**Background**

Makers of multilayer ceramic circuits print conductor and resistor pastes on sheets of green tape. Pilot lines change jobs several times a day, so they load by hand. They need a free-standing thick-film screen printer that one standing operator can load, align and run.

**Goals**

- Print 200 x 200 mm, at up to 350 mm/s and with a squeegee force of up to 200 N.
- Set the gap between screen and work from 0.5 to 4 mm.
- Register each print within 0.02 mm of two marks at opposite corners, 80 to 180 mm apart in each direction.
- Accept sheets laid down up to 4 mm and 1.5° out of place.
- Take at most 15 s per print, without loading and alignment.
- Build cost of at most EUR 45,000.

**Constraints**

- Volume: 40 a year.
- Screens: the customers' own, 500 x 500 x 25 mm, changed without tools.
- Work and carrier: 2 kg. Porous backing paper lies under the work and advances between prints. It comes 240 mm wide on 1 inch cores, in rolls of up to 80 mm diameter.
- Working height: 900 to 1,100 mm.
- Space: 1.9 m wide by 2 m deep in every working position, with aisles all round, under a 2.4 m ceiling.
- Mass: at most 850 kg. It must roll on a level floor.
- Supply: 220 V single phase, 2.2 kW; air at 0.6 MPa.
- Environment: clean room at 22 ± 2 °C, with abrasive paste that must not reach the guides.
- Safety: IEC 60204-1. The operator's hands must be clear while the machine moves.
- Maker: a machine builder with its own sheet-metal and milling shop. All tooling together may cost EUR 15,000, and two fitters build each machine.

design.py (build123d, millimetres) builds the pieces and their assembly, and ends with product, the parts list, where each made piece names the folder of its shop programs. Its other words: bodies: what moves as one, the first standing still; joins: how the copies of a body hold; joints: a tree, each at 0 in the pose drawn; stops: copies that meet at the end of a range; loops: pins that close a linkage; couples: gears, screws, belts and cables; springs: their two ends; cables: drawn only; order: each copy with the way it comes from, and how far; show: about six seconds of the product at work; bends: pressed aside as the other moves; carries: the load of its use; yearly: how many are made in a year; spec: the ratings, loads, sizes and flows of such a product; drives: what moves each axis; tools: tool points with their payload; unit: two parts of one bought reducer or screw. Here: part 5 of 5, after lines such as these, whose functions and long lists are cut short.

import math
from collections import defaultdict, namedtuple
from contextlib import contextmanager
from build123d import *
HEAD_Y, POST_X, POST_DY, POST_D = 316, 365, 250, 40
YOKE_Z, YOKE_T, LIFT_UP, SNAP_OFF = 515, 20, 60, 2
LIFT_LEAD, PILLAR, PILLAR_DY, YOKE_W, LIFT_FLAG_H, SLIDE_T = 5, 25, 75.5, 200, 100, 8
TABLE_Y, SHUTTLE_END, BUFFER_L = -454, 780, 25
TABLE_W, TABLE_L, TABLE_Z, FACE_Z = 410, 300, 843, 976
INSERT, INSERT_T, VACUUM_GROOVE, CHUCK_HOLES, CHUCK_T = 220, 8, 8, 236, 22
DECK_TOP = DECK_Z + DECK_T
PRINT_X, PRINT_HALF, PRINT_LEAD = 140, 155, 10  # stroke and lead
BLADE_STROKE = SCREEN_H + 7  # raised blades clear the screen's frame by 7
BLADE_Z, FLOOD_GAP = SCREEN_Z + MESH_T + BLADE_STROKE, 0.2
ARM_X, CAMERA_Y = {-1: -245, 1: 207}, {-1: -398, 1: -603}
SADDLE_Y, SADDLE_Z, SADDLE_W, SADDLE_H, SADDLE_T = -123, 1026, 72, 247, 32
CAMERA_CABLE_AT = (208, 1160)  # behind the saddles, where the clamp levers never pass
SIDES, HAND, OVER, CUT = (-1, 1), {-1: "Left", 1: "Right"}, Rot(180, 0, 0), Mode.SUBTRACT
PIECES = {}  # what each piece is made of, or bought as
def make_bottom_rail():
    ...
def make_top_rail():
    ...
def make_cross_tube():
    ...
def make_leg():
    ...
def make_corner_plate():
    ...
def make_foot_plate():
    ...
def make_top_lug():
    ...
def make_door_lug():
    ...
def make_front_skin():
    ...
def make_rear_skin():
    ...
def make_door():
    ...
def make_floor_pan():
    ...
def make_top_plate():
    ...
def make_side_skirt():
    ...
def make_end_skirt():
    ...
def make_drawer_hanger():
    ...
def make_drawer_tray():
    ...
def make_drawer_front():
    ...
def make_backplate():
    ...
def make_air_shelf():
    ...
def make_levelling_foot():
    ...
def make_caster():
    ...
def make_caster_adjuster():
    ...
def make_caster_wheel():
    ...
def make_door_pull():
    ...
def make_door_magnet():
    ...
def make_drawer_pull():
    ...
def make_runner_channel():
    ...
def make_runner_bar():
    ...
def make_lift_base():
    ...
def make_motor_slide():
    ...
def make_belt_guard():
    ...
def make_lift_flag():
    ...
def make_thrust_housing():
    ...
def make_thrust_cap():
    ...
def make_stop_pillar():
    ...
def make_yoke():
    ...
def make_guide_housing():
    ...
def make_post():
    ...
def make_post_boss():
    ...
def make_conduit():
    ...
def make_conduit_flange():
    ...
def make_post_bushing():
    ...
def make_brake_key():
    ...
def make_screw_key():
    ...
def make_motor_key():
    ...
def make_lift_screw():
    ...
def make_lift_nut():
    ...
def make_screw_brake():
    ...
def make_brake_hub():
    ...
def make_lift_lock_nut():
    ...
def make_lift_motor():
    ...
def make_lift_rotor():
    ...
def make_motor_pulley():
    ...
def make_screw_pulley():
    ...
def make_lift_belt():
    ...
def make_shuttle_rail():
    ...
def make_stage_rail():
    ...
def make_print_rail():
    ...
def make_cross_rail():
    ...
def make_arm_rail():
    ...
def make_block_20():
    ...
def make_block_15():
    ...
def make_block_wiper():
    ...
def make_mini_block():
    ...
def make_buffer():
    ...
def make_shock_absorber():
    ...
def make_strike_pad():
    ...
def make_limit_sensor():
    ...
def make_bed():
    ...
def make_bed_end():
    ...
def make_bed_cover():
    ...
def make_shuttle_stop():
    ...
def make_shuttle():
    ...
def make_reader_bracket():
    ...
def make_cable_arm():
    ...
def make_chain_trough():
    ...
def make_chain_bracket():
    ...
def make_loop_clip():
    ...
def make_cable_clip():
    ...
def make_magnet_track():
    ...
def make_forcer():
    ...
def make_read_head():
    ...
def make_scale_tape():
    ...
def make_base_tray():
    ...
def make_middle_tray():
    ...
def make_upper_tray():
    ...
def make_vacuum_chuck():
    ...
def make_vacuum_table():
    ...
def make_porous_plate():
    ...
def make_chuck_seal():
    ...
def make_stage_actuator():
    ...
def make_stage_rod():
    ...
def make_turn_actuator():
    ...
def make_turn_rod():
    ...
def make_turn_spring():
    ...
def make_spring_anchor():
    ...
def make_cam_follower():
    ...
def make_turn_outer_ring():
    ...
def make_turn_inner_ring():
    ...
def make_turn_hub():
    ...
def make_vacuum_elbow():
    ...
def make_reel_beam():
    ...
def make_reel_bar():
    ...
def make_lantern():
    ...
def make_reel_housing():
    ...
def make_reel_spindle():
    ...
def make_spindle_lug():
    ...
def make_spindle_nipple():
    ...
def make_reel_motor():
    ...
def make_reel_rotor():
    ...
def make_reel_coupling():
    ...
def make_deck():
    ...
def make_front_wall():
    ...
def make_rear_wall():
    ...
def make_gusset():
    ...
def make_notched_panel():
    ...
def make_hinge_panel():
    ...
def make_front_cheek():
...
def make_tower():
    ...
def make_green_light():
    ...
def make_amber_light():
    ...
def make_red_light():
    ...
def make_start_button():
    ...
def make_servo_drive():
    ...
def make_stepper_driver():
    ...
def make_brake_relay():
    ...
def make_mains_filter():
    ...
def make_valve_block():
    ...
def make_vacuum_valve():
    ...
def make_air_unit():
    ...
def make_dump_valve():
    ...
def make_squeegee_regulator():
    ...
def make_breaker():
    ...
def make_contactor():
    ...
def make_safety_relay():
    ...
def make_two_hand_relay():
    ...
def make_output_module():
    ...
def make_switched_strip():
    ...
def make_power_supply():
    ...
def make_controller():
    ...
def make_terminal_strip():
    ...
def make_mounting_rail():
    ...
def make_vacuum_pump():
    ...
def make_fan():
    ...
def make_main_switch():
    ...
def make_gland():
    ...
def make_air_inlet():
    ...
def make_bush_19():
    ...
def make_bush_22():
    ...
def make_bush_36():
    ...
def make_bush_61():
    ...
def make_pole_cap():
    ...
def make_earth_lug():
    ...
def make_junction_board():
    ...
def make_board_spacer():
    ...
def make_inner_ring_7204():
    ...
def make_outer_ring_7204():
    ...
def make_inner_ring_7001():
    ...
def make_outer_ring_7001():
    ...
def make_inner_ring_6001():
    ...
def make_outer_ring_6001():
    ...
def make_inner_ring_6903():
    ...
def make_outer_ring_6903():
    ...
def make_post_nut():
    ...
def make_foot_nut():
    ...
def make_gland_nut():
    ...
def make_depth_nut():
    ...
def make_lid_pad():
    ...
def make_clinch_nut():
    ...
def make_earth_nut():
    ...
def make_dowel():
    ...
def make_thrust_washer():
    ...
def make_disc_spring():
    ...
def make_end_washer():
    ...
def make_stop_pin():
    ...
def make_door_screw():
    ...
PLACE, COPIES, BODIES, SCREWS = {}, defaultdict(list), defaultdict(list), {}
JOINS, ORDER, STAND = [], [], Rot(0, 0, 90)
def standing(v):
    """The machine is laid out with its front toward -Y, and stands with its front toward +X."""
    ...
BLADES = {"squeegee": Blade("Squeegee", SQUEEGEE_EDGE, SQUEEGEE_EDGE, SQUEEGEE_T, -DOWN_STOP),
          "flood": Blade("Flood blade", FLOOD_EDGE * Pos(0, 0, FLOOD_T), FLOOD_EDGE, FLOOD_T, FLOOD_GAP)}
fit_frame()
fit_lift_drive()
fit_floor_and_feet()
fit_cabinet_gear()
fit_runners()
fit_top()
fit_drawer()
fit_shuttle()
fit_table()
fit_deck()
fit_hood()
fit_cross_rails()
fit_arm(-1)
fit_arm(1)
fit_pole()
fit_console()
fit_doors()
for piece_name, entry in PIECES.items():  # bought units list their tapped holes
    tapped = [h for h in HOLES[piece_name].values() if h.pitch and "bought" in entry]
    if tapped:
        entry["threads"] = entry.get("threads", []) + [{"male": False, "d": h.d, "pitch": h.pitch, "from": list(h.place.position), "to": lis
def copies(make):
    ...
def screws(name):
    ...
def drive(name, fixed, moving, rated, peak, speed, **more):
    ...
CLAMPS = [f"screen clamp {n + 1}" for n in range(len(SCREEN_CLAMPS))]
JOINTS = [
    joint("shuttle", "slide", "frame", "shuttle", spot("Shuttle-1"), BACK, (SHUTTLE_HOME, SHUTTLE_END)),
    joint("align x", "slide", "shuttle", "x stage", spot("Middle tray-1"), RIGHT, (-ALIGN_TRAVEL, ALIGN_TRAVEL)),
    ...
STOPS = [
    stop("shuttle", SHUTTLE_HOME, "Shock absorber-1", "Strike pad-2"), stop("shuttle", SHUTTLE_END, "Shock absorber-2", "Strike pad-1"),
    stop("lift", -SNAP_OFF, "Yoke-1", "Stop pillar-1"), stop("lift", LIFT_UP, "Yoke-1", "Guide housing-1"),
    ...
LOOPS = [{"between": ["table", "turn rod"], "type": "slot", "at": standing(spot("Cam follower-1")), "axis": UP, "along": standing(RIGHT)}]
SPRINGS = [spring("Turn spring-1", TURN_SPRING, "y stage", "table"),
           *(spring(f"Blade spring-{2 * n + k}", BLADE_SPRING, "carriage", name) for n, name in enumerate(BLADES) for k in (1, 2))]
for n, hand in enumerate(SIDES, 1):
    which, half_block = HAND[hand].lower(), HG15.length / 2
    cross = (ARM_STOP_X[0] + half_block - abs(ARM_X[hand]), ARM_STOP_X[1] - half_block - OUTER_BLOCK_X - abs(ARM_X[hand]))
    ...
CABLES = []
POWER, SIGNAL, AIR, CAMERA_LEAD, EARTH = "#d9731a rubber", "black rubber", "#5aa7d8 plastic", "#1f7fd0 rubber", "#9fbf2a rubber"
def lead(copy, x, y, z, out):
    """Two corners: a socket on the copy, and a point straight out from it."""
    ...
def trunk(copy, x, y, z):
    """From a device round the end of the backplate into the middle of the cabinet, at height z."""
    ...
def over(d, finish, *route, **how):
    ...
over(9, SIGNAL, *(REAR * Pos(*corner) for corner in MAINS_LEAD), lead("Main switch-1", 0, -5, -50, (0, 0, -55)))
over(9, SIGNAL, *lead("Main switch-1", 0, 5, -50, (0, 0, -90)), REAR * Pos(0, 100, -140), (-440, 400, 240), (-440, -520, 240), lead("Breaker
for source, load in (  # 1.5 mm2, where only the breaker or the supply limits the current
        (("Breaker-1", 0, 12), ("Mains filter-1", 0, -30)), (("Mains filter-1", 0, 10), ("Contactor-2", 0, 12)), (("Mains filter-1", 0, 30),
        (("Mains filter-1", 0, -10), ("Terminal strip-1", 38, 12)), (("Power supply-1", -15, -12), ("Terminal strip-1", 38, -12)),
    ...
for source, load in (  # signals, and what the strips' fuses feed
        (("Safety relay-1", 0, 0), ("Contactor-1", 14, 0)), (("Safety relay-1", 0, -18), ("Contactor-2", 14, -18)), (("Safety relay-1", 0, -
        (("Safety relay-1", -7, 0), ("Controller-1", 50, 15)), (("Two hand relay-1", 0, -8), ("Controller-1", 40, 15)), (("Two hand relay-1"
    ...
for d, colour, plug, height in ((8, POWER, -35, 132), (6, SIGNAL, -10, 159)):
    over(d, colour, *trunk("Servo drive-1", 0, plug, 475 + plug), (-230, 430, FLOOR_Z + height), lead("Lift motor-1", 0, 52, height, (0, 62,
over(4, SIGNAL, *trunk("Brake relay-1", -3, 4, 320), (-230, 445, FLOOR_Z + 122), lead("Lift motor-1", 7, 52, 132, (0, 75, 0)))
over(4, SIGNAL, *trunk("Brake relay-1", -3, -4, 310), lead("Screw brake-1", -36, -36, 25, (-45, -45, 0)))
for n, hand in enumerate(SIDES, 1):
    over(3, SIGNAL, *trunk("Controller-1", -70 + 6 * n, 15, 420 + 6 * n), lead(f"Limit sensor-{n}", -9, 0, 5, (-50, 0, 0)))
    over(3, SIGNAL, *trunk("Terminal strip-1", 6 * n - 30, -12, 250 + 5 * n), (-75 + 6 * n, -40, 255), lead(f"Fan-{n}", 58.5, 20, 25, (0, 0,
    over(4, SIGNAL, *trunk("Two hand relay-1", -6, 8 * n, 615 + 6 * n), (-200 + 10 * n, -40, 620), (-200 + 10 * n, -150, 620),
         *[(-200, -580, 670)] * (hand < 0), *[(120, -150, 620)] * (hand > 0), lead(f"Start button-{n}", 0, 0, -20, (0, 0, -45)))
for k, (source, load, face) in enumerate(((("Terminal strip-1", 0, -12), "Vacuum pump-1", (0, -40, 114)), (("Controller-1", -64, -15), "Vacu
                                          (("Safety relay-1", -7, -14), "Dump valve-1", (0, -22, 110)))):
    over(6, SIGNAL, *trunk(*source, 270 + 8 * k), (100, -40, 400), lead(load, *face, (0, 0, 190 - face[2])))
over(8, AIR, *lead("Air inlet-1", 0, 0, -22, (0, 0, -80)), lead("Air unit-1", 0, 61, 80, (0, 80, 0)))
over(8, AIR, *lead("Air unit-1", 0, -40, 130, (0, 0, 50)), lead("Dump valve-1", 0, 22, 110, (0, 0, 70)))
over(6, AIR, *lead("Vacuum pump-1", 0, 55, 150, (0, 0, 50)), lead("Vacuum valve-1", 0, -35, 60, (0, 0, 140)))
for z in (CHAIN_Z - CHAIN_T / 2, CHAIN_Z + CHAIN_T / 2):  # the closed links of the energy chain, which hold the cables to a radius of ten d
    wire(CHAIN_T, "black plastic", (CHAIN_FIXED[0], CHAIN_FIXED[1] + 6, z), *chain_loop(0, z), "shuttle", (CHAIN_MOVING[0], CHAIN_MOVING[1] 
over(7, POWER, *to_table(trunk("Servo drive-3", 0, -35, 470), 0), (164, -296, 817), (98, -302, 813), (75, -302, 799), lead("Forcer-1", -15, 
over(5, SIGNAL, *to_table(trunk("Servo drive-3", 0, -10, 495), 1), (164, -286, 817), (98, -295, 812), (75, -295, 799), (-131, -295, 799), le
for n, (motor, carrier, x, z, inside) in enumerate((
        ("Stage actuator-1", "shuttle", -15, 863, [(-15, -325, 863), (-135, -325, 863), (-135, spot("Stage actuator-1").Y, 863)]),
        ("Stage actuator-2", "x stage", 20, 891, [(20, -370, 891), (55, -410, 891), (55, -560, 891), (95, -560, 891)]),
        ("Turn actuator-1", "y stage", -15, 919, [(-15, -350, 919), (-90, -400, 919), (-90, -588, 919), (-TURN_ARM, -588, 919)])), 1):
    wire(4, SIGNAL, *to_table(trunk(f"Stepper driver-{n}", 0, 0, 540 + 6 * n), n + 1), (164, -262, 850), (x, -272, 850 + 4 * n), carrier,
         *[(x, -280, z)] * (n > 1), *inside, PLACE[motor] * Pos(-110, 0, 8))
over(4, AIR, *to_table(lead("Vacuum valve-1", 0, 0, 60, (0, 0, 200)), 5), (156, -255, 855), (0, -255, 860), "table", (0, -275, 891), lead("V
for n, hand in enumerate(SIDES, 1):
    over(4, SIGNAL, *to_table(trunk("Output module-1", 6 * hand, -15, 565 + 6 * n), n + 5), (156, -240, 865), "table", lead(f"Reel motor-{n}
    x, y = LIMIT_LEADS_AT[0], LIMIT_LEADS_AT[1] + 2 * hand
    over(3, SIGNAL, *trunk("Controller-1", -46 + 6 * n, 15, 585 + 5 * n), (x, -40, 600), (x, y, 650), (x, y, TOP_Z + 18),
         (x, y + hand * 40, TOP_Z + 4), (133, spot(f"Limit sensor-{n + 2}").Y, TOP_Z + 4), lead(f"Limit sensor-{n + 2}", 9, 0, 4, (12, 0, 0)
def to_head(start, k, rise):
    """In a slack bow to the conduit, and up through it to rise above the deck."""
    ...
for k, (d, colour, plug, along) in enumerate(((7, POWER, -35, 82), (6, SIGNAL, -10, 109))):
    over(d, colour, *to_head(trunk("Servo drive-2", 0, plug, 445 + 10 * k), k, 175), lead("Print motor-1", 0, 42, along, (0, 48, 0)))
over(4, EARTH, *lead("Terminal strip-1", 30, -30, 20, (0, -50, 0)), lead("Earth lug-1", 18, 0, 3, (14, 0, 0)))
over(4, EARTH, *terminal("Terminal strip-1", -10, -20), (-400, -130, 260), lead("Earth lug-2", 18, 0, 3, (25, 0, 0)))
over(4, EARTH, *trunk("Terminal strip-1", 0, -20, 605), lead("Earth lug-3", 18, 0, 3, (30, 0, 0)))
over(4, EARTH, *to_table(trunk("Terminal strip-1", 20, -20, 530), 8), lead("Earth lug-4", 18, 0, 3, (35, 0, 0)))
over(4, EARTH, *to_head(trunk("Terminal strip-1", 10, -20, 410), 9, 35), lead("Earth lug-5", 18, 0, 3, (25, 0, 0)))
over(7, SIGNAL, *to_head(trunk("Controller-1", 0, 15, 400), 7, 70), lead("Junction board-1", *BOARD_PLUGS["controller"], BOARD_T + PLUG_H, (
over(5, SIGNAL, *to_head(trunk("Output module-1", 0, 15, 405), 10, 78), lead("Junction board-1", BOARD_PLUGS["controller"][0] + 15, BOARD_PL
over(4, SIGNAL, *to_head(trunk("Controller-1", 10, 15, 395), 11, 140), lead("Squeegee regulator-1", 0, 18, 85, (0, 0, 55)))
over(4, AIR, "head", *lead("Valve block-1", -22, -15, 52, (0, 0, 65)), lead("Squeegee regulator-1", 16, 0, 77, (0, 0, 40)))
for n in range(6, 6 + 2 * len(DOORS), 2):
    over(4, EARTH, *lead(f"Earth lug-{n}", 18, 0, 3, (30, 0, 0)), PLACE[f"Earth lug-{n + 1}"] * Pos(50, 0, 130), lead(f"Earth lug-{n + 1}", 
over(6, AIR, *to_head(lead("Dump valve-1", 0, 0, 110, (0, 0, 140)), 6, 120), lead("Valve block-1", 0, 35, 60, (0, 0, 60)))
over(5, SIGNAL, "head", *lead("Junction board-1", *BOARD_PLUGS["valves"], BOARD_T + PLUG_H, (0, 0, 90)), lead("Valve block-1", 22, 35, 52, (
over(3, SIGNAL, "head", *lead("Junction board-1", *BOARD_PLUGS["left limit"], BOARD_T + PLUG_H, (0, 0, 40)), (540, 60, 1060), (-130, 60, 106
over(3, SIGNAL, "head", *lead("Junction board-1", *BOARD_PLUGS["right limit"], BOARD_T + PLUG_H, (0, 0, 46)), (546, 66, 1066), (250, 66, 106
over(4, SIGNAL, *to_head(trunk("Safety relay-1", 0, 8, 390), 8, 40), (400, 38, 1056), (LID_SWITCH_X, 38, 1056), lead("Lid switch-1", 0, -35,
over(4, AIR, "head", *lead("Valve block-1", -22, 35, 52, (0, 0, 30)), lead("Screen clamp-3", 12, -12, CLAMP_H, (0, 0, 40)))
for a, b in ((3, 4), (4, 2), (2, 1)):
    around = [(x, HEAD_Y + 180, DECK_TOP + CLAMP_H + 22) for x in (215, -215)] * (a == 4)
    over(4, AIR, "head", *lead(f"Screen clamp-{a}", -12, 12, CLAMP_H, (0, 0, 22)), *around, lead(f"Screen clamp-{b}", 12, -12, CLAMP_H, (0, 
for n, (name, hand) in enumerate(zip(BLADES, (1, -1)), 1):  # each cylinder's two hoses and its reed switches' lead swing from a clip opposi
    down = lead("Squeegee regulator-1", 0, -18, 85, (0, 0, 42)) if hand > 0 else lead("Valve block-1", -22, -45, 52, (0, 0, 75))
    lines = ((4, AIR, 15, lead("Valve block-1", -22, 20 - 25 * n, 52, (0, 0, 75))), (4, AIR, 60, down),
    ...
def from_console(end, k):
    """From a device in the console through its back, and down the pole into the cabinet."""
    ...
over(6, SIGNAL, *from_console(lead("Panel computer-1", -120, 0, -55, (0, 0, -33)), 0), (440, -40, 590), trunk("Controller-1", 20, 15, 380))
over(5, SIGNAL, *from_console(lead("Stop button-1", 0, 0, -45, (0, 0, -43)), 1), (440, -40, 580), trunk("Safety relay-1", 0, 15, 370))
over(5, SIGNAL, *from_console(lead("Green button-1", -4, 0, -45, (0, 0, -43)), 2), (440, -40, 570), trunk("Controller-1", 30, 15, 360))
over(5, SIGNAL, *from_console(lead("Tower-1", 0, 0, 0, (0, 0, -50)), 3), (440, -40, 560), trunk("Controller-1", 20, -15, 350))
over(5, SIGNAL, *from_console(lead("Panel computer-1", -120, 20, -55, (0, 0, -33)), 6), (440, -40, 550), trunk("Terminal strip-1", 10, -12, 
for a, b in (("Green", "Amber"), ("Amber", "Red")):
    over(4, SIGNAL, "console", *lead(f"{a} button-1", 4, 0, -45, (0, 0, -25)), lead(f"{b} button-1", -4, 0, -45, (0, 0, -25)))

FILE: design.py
for n, hand in enumerate(SIDES, 1):
    which, flank, y = HAND[hand].lower(), ARM_X[hand] + hand * 20, CAMERA_Y[hand] + 12
    droop = [(flank, -310, 1100), (flank, -375, 1072), (flank, -435, 1140)] if hand < 0 else [(flank, -315, 1090), (flank, -390, 1072), (flank, -500, 1130)]
    for k, (d, colour) in enumerate(((5, CAMERA_LEAD), (4, "#8d8a8c rubber"))):
        source = trunk("Controller-1", 6 * n - 10, -15, 325 + 6 * n) if k else from_console(lead("Panel computer-1", -120, -20 * n, -55, (0, 0, -33)), 3 + n)
        x, edge, z = hand * CAMERA_CABLE_AT[0], ARM_X[hand] + hand * (SADDLE_W / 2 + 8), CAMERA_CABLE_AT[1] + 2 - 4.5 * k
        over(d, colour, *to_head(source, 2 * n + k, z - DECK_TOP), (380, 0, z), (x, -66, z), (x, -110, z), f"{which} arm", (edge, -110, z), (edge, -170, z), (flank, -203, z), (flank, -256, z),
             *[(a, b - 3 * k, c - 5 * k) for a, b, c in droop], f"{which} camera", (flank, y - 5 * k, 1240), (flank, y - 5 * k, 1352), lead(f"Camera-{n}", 0, hand * (2 - 5 * k), 33, (0, 0, 90)), sweep=65)

    over(2.5, SIGNAL, f"{which} focus", *lead(f"Camera-{n}", -8, 0, 27, (-22, 0, 0)), lead(f"Lens-{n}", 0, -19, -36, (0, -14, 0)))

if __name__ == "__main__":
    assembly = Compound(children=[
        *copies(make_bottom_rail),  # Bottom rail
        *copies(make_top_rail),  # Top rail
        *copies(make_cross_tube),  # Cross tube
        *copies(make_leg),  # Leg
        *copies(make_corner_plate),  # Corner plate
        *copies(make_foot_plate),  # Foot plate
        *copies(make_top_lug),  # Top lug
        *copies(make_door_lug),  # Door lug
        *copies(make_front_skin),  # Front skin
        *copies(make_rear_skin),  # Rear skin
        *copies(make_door),  # Door
        *copies(make_floor_pan),  # Floor pan
        *copies(make_top_plate),  # Top plate
        *copies(make_side_skirt),  # Side skirt
        *copies(make_end_skirt),  # End skirt
        *copies(make_drawer_hanger),  # Drawer hanger
        *copies(make_drawer_tray),  # Drawer tray
        *copies(make_drawer_front),  # Drawer front
        *copies(make_backplate),  # Backplate
        *copies(make_air_shelf),  # Air shelf
        *copies(make_levelling_foot),  # Levelling foot
        *copies(make_caster),  # Caster
        *copies(make_caster_adjuster),  # Caster adjuster
        *copies(make_caster_wheel),  # Caster wheel
        *copies(make_door_pull),  # Door pull
        *copies(make_door_magnet),  # Door magnet
        *copies(make_drawer_pull),  # Drawer pull
        *copies(make_runner_channel),  # Runner channel
        *copies(make_runner_bar),  # Runner bar
        *copies(make_lift_base),  # Lift base
        *copies(make_motor_slide),  # Motor slide
        *copies(make_belt_guard),  # Belt guard
        *copies(make_lift_flag),  # Lift flag
        *copies(make_thrust_housing),  # Thrust housing
        *copies(make_thrust_cap),  # Thrust cap
        *copies(make_stop_pillar),  # Stop pillar
        *copies(make_yoke),  # Yoke
        *copies(make_guide_housing),  # Guide housing
        *copies(make_post),  # Post
        *copies(make_post_boss),  # Post boss
        *copies(make_conduit),  # Conduit
        *copies(make_conduit_flange),  # Conduit flange
        *copies(make_post_bushing),  # Post bushing
        *copies(make_brake_key),  # Brake key
        *copies(make_screw_key),  # Screw key
        *copies(make_motor_key),  # Motor key
        *copies(make_lift_screw),  # Lift screw
        *copies(make_lift_nut),  # Lift nut
        *copies(make_screw_brake),  # Screw brake
        *copies(make_brake_hub),  # Brake hub
        *copies(make_lift_lock_nut),  # Lift lock nut
        *copies(make_lift_motor),  # Lift motor
        *copies(make_lift_rotor),  # Lift rotor
        *copies(make_motor_pulley),  # Motor pulley
        *copies(make_screw_pulley),  # Screw pulley
        *copies(make_lift_belt),  # Lift belt
        *copies(make_shuttle_rail),  # Shuttle rail
        *copies(make_stage_rail),  # Stage rail
        *copies(make_print_rail),  # Print rail
        *copies(make_cross_rail),  # Cross rail
        *copies(make_arm_rail),  # Arm rail
        *copies(make_block_20),  # Block 20
        *copies(make_block_15),  # Block 15
        *copies(make_block_wiper),  # Block wiper
        *copies(make_mini_block),  # Mini block
        *copies(make_buffer),  # Buffer
        *copies(make_shock_absorber),  # Shock absorber
        *copies(make_strike_pad),  # Strike pad
        *copies(make_limit_sensor),  # Limit sensor
        *copies(make_bed),  # Bed
        *copies(make_bed_end),  # Bed end
        *copies(make_bed_cover),  # Bed cover
        *copies(make_shuttle_stop),  # Shuttle stop
        *copies(make_shuttle),  # Shuttle
        *copies(make_reader_bracket),  # Reader bracket
        *copies(make_cable_arm),  # Cable arm
        *copies(make_chain_trough),  # Chain trough
        *copies(make_chain_bracket),  # Chain bracket
        *copies(make_loop_clip),  # Loop clip
        *copies(make_cable_clip),  # Cable clip
        *copies(make_magnet_track),  # Magnet track
        *copies(make_forcer),  # Forcer
        *copies(make_read_head),  # Read head
        *copies(make_scale_tape),  # Scale tape
        *copies(make_base_tray),  # Base tray
        *copies(make_middle_tray),  # Middle tray
        *copies(make_upper_tray),  # Upper tray
        *copies(make_vacuum_chuck),  # Vacuum chuck
        *copies(make_vacuum_table),  # Vacuum table
        *copies(make_porous_plate),  # Porous plate
        *copies(make_chuck_seal),  # Chuck seal
        *copies(make_stage_actuator),  # Stage actuator
        *copies(make_stage_rod),  # Stage rod
        *copies(make_turn_actuator),  # Turn actuator
        *copies(make_turn_rod),  # Turn rod
        *copies(make_turn_spring),  # Turn spring
        *copies(make_spring_anchor),  # Spring anchor
        *copies(make_cam_follower),  # Cam follower
        *copies(make_turn_outer_ring),  # Turn outer ring
        *copies(make_turn_inner_ring),  # Turn inner ring
        *copies(make_turn_hub),  # Turn hub
        *copies(make_vacuum_elbow),  # Vacuum elbow
        *copies(make_reel_beam),  # Reel beam
        *copies(make_reel_bar),  # Reel bar
        *copies(make_lantern),  # Lantern
        *copies(make_reel_housing),  # Reel housing
        *copies(make_reel_spindle),  # Reel spindle
        *copies(make_spindle_lug),  # Spindle lug
        *copies(make_spindle_nipple),  # Spindle nipple
        *copies(make_reel_motor),  # Reel motor
        *copies(make_reel_rotor),  # Reel rotor
        *copies(make_reel_coupling),  # Reel coupling
        *copies(make_deck),  # Deck
        *copies(make_front_wall),  # Front wall
        *copies(make_rear_wall),  # Rear wall
        *copies(make_gusset),  # Gusset
        *copies(make_notched_panel),  # Notched panel
        *copies(make_hinge_panel),  # Hinge panel
        *copies(make_front_cheek),  # Front cheek
        *copies(make_rear_cheek),  # Rear cheek
        *copies(make_flap),  # Flap
        *copies(make_window),  # Window
        *copies(make_roof_bow),  # Roof bow
        *copies(make_ledge_tape),  # Ledge tape
        *copies(make_bow_tape),  # Bow tape
        *copies(make_lid_back),  # Lid back
        *copies(make_lid_switch),  # Lid switch
        *copies(make_lid_handle),  # Lid handle
        *copies(make_hinge_leaf),  # Hinge leaf
        *copies(make_hinge_knuckle),  # Hinge knuckle
        *copies(make_strut_bracket),  # Strut bracket
        *copies(make_strut_tube),  # Strut tube
        *copies(make_strut_rod),  # Strut rod
        *copies(make_lifter_tube),  # Lifter tube
        *copies(make_lifter_rod),  # Lifter rod
        *copies(make_strut_pivot),  # Strut pivot
        *copies(make_screen_rail),  # Screen rail
        *copies(make_screen_frame),  # Screen frame
        *copies(make_screen_mesh),  # Screen mesh
        *copies(make_screen_clamp),  # Screen clamp
        *copies(make_clamp_plunger),  # Clamp plunger
        *copies(make_rail_beam),  # Rail beam
        *copies(make_screw_support),  # Screw support
        *copies(make_support_cap),  # Support cap
        *copies(make_motor_bracket),  # Motor bracket
        *copies(make_nut_block),  # Nut block
        *copies(make_print_screw),  # Print screw
        *copies(make_print_nut),  # Print nut
        *copies(make_print_lock_nut),  # Print lock nut
        *copies(make_print_coupling),  # Print coupling
        *copies(make_print_motor),  # Print motor
        *copies(make_print_rotor),  # Print rotor
        *copies(make_bridge),  # Bridge
        *copies(make_print_flag),  # Print flag
        *copies(make_rod_bushing),  # Rod bushing
        *copies(make_guide_rod),  # Guide rod

        *copies(make_blade_cylinder),  # Blade cylinder
        *copies(make_piston_rod),  # Piston rod
        *copies(make_crosshead),  # Crosshead
        *copies(make_depth_plate),  # Depth plate
        *copies(make_depth_screw),  # Depth screw
        *copies(make_level_screw),  # Level screw
        *copies(make_holder_screw),  # Holder screw
        *copies(make_blade_spring),  # Blade spring
        *copies(make_flood_holder),  # Flood holder
        *copies(make_squeegee_holder),  # Squeegee holder
        *copies(make_blade_strip),  # Blade strip
        *copies(make_squeegee),  # Squeegee
        *copies(make_flood_blade),  # Flood blade
        *copies(make_cross_track),  # Cross track
        *copies(make_end_stop),  # End stop
        *copies(make_left_saddle),  # Left saddle
        *copies(make_right_saddle),  # Right saddle
        *copies(make_left_cross_clamp),  # Left cross clamp
        *copies(make_right_cross_clamp),  # Right cross clamp
        *copies(make_arm_flange),  # Arm flange
        *copies(make_left_arm),  # Left arm
        *copies(make_right_arm),  # Right arm
        *copies(make_arm_track),  # Arm track
        *copies(make_left_camera_plate),  # Left camera plate
        *copies(make_right_camera_plate),  # Right camera plate
        *copies(make_left_spring_block),  # Left spring block
        *copies(make_right_spring_block),  # Right spring block
        *copies(make_left_reach_clamp),  # Left reach clamp
        *copies(make_right_reach_clamp),  # Right reach clamp
        *copies(make_backlash_spring),  # Backlash spring
        *copies(make_cross_lever),  # Cross lever
        *copies(make_reach_lever),  # Reach lever
        *copies(make_micrometer),  # Micrometer
        *copies(make_micrometer_spindle),  # Micrometer spindle
        *copies(make_focus_base),  # Focus base
        *copies(make_focus_slide),  # Focus slide
        *copies(make_camera_adapter),  # Camera adapter
        *copies(make_camera),  # Camera
        *copies(make_lens),  # Lens
        *copies(make_pole),  # Pole
        *copies(make_pole_foot),  # Pole foot
        *copies(make_pole_web),  # Pole web
        *copies(make_knuckle),  # Knuckle
        *copies(make_thrust_ring),  # Thrust ring
        *copies(make_console_lug),  # Console lug
        *copies(make_console_face),  # Console face
        *copies(make_console_shell),  # Console shell
        *copies(make_console_bottom),  # Console bottom
        *copies(make_console_spine),  # Console spine
        *copies(make_console_tab),  # Console tab
        *copies(make_console_back),  # Console back
        *copies(make_panel_computer),  # Panel computer
        *copies(make_display),  # Display
        *copies(make_green_button),  # Green button
        *copies(make_amber_button),  # Amber button
        *copies(make_red_button),  # Red button
        *copies(make_stop_button),  # Stop button
        *copies(make_stop_guard),  # Stop guard
        *copies(make_button_nut),  # Button nut
        *copies(make_tower),  # Tower
        *copies(make_green_light),  # Green light
        *copies(make_amber_light),  # Amber light
        *copies(make_red_light),  # Red light
        *copies(make_start_button),  # Start button
        *copies(make_servo_drive),  # Servo drive
        *copies(make_stepper_driver),  # Stepper driver
        *copies(make_brake_relay),  # Brake relay
        *copies(make_mains_filter),  # Mains filter
        *copies(make_valve_block),  # Valve block
        *copies(make_vacuum_valve),  # Vacuum valve
        *copies(make_air_unit),  # Air unit
        *copies(make_dump_valve),  # Dump valve
        *copies(make_squeegee_regulator),  # Squeegee regulator
        *copies(make_breaker),  # Breaker
        *copies(make_contactor),  # Contactor
        *copies(make_safety_relay),  # Safety relay
        *copies(make_two_hand_relay),  # Two hand relay
        *copies(make_output_module),  # Output module
        *copies(make_switched_strip),  # Switched strip
        *copies(make_power_supply),  # Power supply
        *copies(make_controller),  # Controller
        *copies(make_terminal_strip),  # Terminal strip
        *copies(make_mounting_rail),  # Mounting rail
        *copies(make_vacuum_pump),  # Vacuum pump
        *copies(make_fan),  # Fan
        *copies(make_main_switch),  # Main switch
        *copies(make_gland),  # Gland
        *copies(make_air_inlet),  # Air inlet
        *copies(make_bush_19),  # Bush 19
        *copies(make_bush_22),  # Bush 22
        *copies(make_bush_36),  # Bush 36
        *copies(make_bush_61),  # Bush 61
        *copies(make_pole_cap),  # Pole cap
        *copies(make_earth_lug),  # Earth lug
        *copies(make_junction_board),  # Junction board
        *copies(make_board_spacer),  # Board spacer
        *copies(make_inner_ring_7204),  # Inner ring 7204
        *copies(make_outer_ring_7204),  # Outer ring 7204
        *copies(make_inner_ring_7001),  # Inner ring 7001
        *copies(make_outer_ring_7001),  # Outer ring 7001
        *copies(make_inner_ring_6001),  # Inner ring 6001
        *copies(make_outer_ring_6001),  # Outer ring 6001
        *copies(make_inner_ring_6903),  # Inner ring 6903
        *copies(make_outer_ring_6903),  # Outer ring 6903
        *copies(make_post_nut),  # Post nut
        *copies(make_foot_nut),  # Foot nut
        *copies(make_gland_nut),  # Gland nut
        *copies(make_depth_nut),  # Depth nut
        *copies(make_lid_pad),  # Lid pad
        *copies(make_clinch_nut),  # Clinch nut
        *copies(make_earth_nut),  # Earth nut
        *copies(make_dowel),  # Dowel
        *copies(make_thrust_washer),  # Thrust washer
        *copies(make_disc_spring),  # Disc spring
        *copies(make_end_washer),  # End washer
        *copies(make_stop_pin),  # Stop pin
        *copies(make_door_screw),  # Door screw
        *screws("Set screw M4x6"),  # Set screw M4x6
        *screws("Set screw M4x8"),  # Set screw M4x8
        *screws("Set screw M4x10"),  # Set screw M4x10
        *screws("Set screw M5x6"),  # Set screw M5x6
        *screws("Set screw M5x8"),  # Set screw M5x8
        *screws("Set screw M5x10"),  # Set screw M5x10
        *screws("Cap screw M3x5"),  # Cap screw M3x5
        *screws("Cap screw M3x8"),  # Cap screw M3x8
        *screws("Cap screw M3x10"),  # Cap screw M3x10
        *screws("Cap screw M3x12"),  # Cap screw M3x12
        *screws("Cap screw M3x16"),  # Cap screw M3x16
        *screws("Cap screw M3x25"),  # Cap screw M3x25
        *screws("Cap screw M4x5"),  # Cap screw M4x5
        *screws("Cap screw M4x8"),  # Cap screw M4x8
        *screws("Cap screw M4x10"),  # Cap screw M4x10
        *screws("Cap screw M4x12"),  # Cap screw M4x12
        *screws("Cap screw M4x16"),  # Cap screw M4x16
        *screws("Cap screw M4x20"),  # Cap screw M4x20
        *screws("Cap screw M4x25"),  # Cap screw M4x25
        *screws("Cap screw M4x35"),  # Cap screw M4x35
        *screws("Cap screw M4x45"),  # Cap screw M4x45
        *screws("Cap screw M5x12"),  # Cap screw M5x12
        *screws("Cap screw M5x16"),  # Cap screw M5x16
        *screws("Cap screw M5x20"),  # Cap screw M5x20
        *screws("Cap screw M5x25"),  # Cap screw M5x25
        *screws("Cap screw M5x30"),  # Cap screw M5x30
        *screws("Cap screw M5x35"),  # Cap screw M5x35
        *screws("Cap screw M5x45"),  # Cap screw M5x45
        *screws("Cap screw M5x50"),  # Cap screw M5x50
        *screws("Cap screw M5x55"),  # Cap screw M5x55
        *screws("Cap screw M6x6"),  # Cap screw M6x6
        *screws("Cap screw M6x10"),  # Cap screw M6x10
        *screws("Cap screw M6x16"),  # Cap screw M6x16
        *screws("Cap screw M6x20"),  # Cap screw M6x20
        *screws("Cap screw M6x25"),  # Cap screw M6x25
        *screws("Cap screw M6x40"),  # Cap screw M6x40
        *screws("Cap screw M6x70"),  # Cap screw M6x70
        *screws("Cap screw M8x16"),  # Cap screw M8x16
        *screws("Cap screw M8x20"),  # Cap screw M8x20
        *screws("Cap screw M8x25"),  # Cap screw M8x25
        *screws("Cap screw M8x30"),  # Cap screw M8x30
        *screws("Cap screw M8x70"),  # Cap screw M8x70
        *screws("Cap screw M10x20"),  # Cap screw M10x20
        *screws("Cap screw M10x30"),  # Cap screw M10x30
        *screws("Cap screw M12x40"),  # Cap screw M12x40
        *screws("Button screw M4x6"),  # Button screw M4x6
        *screws("Button screw M4x8"),  # Button screw M4x8
        *screws("Button screw M4x10"),  # Button screw M4x10
        *screws("Button screw M4x12"),  # Button screw M4x12
        *screws("Button screw M5x10"),  # Button screw M5x10
        *screws("Button screw M5x12"),  # Button screw M5x12
        *screws("Button screw M6x25"),  # Button screw M6x25
    ])

product = {
    "name": "Thick-film screen printer",
    "yearly": 40,
    "pieces": PIECES,
    "bodies": BODIES,
    "joins": JOINS,
    "joints": JOINTS,
    "stops": STOPS,
    "loops": LOOPS,
    "springs": SPRINGS,
    "bends": [["Screen mesh-1", "Squeegee-1"]],
    "couples": [
        {"follows": "lift screw", "drive": "lift", "ratio": -360 / LIFT_LEAD, "between": ["Lift screw-1", "Lift nut-1"], "unit": True},
        {"follows": "lift rotor", "drive": "lift screw", "between": ["Motor pulley-1", "Screw pulley-1"], "belt": "Lift belt-1"},
        {"follows": "print screw", "drive": "print", "ratio": -360 / PRINT_LEAD, "between": ["Print screw-1", "Print nut-1"], "unit": True},
    ],
    "drives": [
        drive("shuttle", "Magnet track-1", "Forcer-1", 220, 600, 500),
        *(drive(name, f"Stage actuator-{n}", f"Stage rod-{n}", 450, 450, 10) for n, name in enumerate(("align x", "align y"), 1)),
        drive("turn rod", "Turn actuator-1", "Turn rod-1", 120, 120, 10),
        *(drive(name, f"Reel motor-{n}", f"Reel rotor-{n}", 0.6, 1.2, 180) for n, name in enumerate(("left reel", "right reel"), 1)),
        drive("lift", "Lift motor-1", "Lift rotor-1", 5400, 8000, 30, brake=True),  # the drive limits the peak to what the yoke bears
        drive("print", "Print motor-1", "Print rotor-1", 700, 2100, 350),
        *(drive(name, f"Blade cylinder-{n}", f"Piston rod-{n}", 245, 290, 100) for n, name in enumerate(BLADES, 1)),  # at 0.5 and 0.6 MPa
        *(drive(name, f"Screen clamp-{n}", f"Clamp plunger-{n}", 380, 460, 50) for n, name in enumerate(CLAMPS, 1)),
    ],
    "tools": [{"on": "Porous plate-1", "at": standing((0, TABLE_Y, FACE_Z)), "payload_kg": 2}],
    "cables": CABLES,
    "order": ORDER,
    "show": [
        {"move": {"left arm": -30, "right arm": 10, "left camera": -20, "right camera": 40, "left focus": -3, "right focus": -3}, "seconds": 0.6},
        {"move": {"lift": 55, "align x": 3, "align y": -3, "turn rod": 3}, "seconds": 0.8},
        {"move": {"shuttle": HEAD_Y - TABLE_Y}, "seconds": 1.6},
        {"move": {"lift": 0, "squeegee": BLADE_STROKE + SNAP_OFF}, "seconds": 0.8},
        {"move": {"print": -2 * PRINT_X}, "seconds": 1},
        {"move": {"lift": 55, "squeegee": 0, "flood": BLADE_STROKE - FLOOD_GAP}, "seconds": 0.8},
        {"move": {"shuttle": 0, "print": 0}, "seconds": 1.6},
        {"move": {"lift": 0, "flood": 0, "align x": 0, "align y": 0, "turn rod": 0, "left reel": 120, "right reel": 120}, "seconds": 0.8},
    ],
    "carries": [{"on": ["Porous plate-1"], "newtons": 220}],
    "spec": {"grams": 730000, "volts": 220, "watts": 2200,
             "flows": [{"of": "air", "bar": 0.8, "in": standing((60, TABLE_Y + 90, FACE_Z - INSERT_T - 1.5)), "out": standing((PLACE["Vacuum elbow-1"] * Pos(0, -12, 40)).position), "bore": 2}]},  # a vacuum, 0.8 bar below the room
}
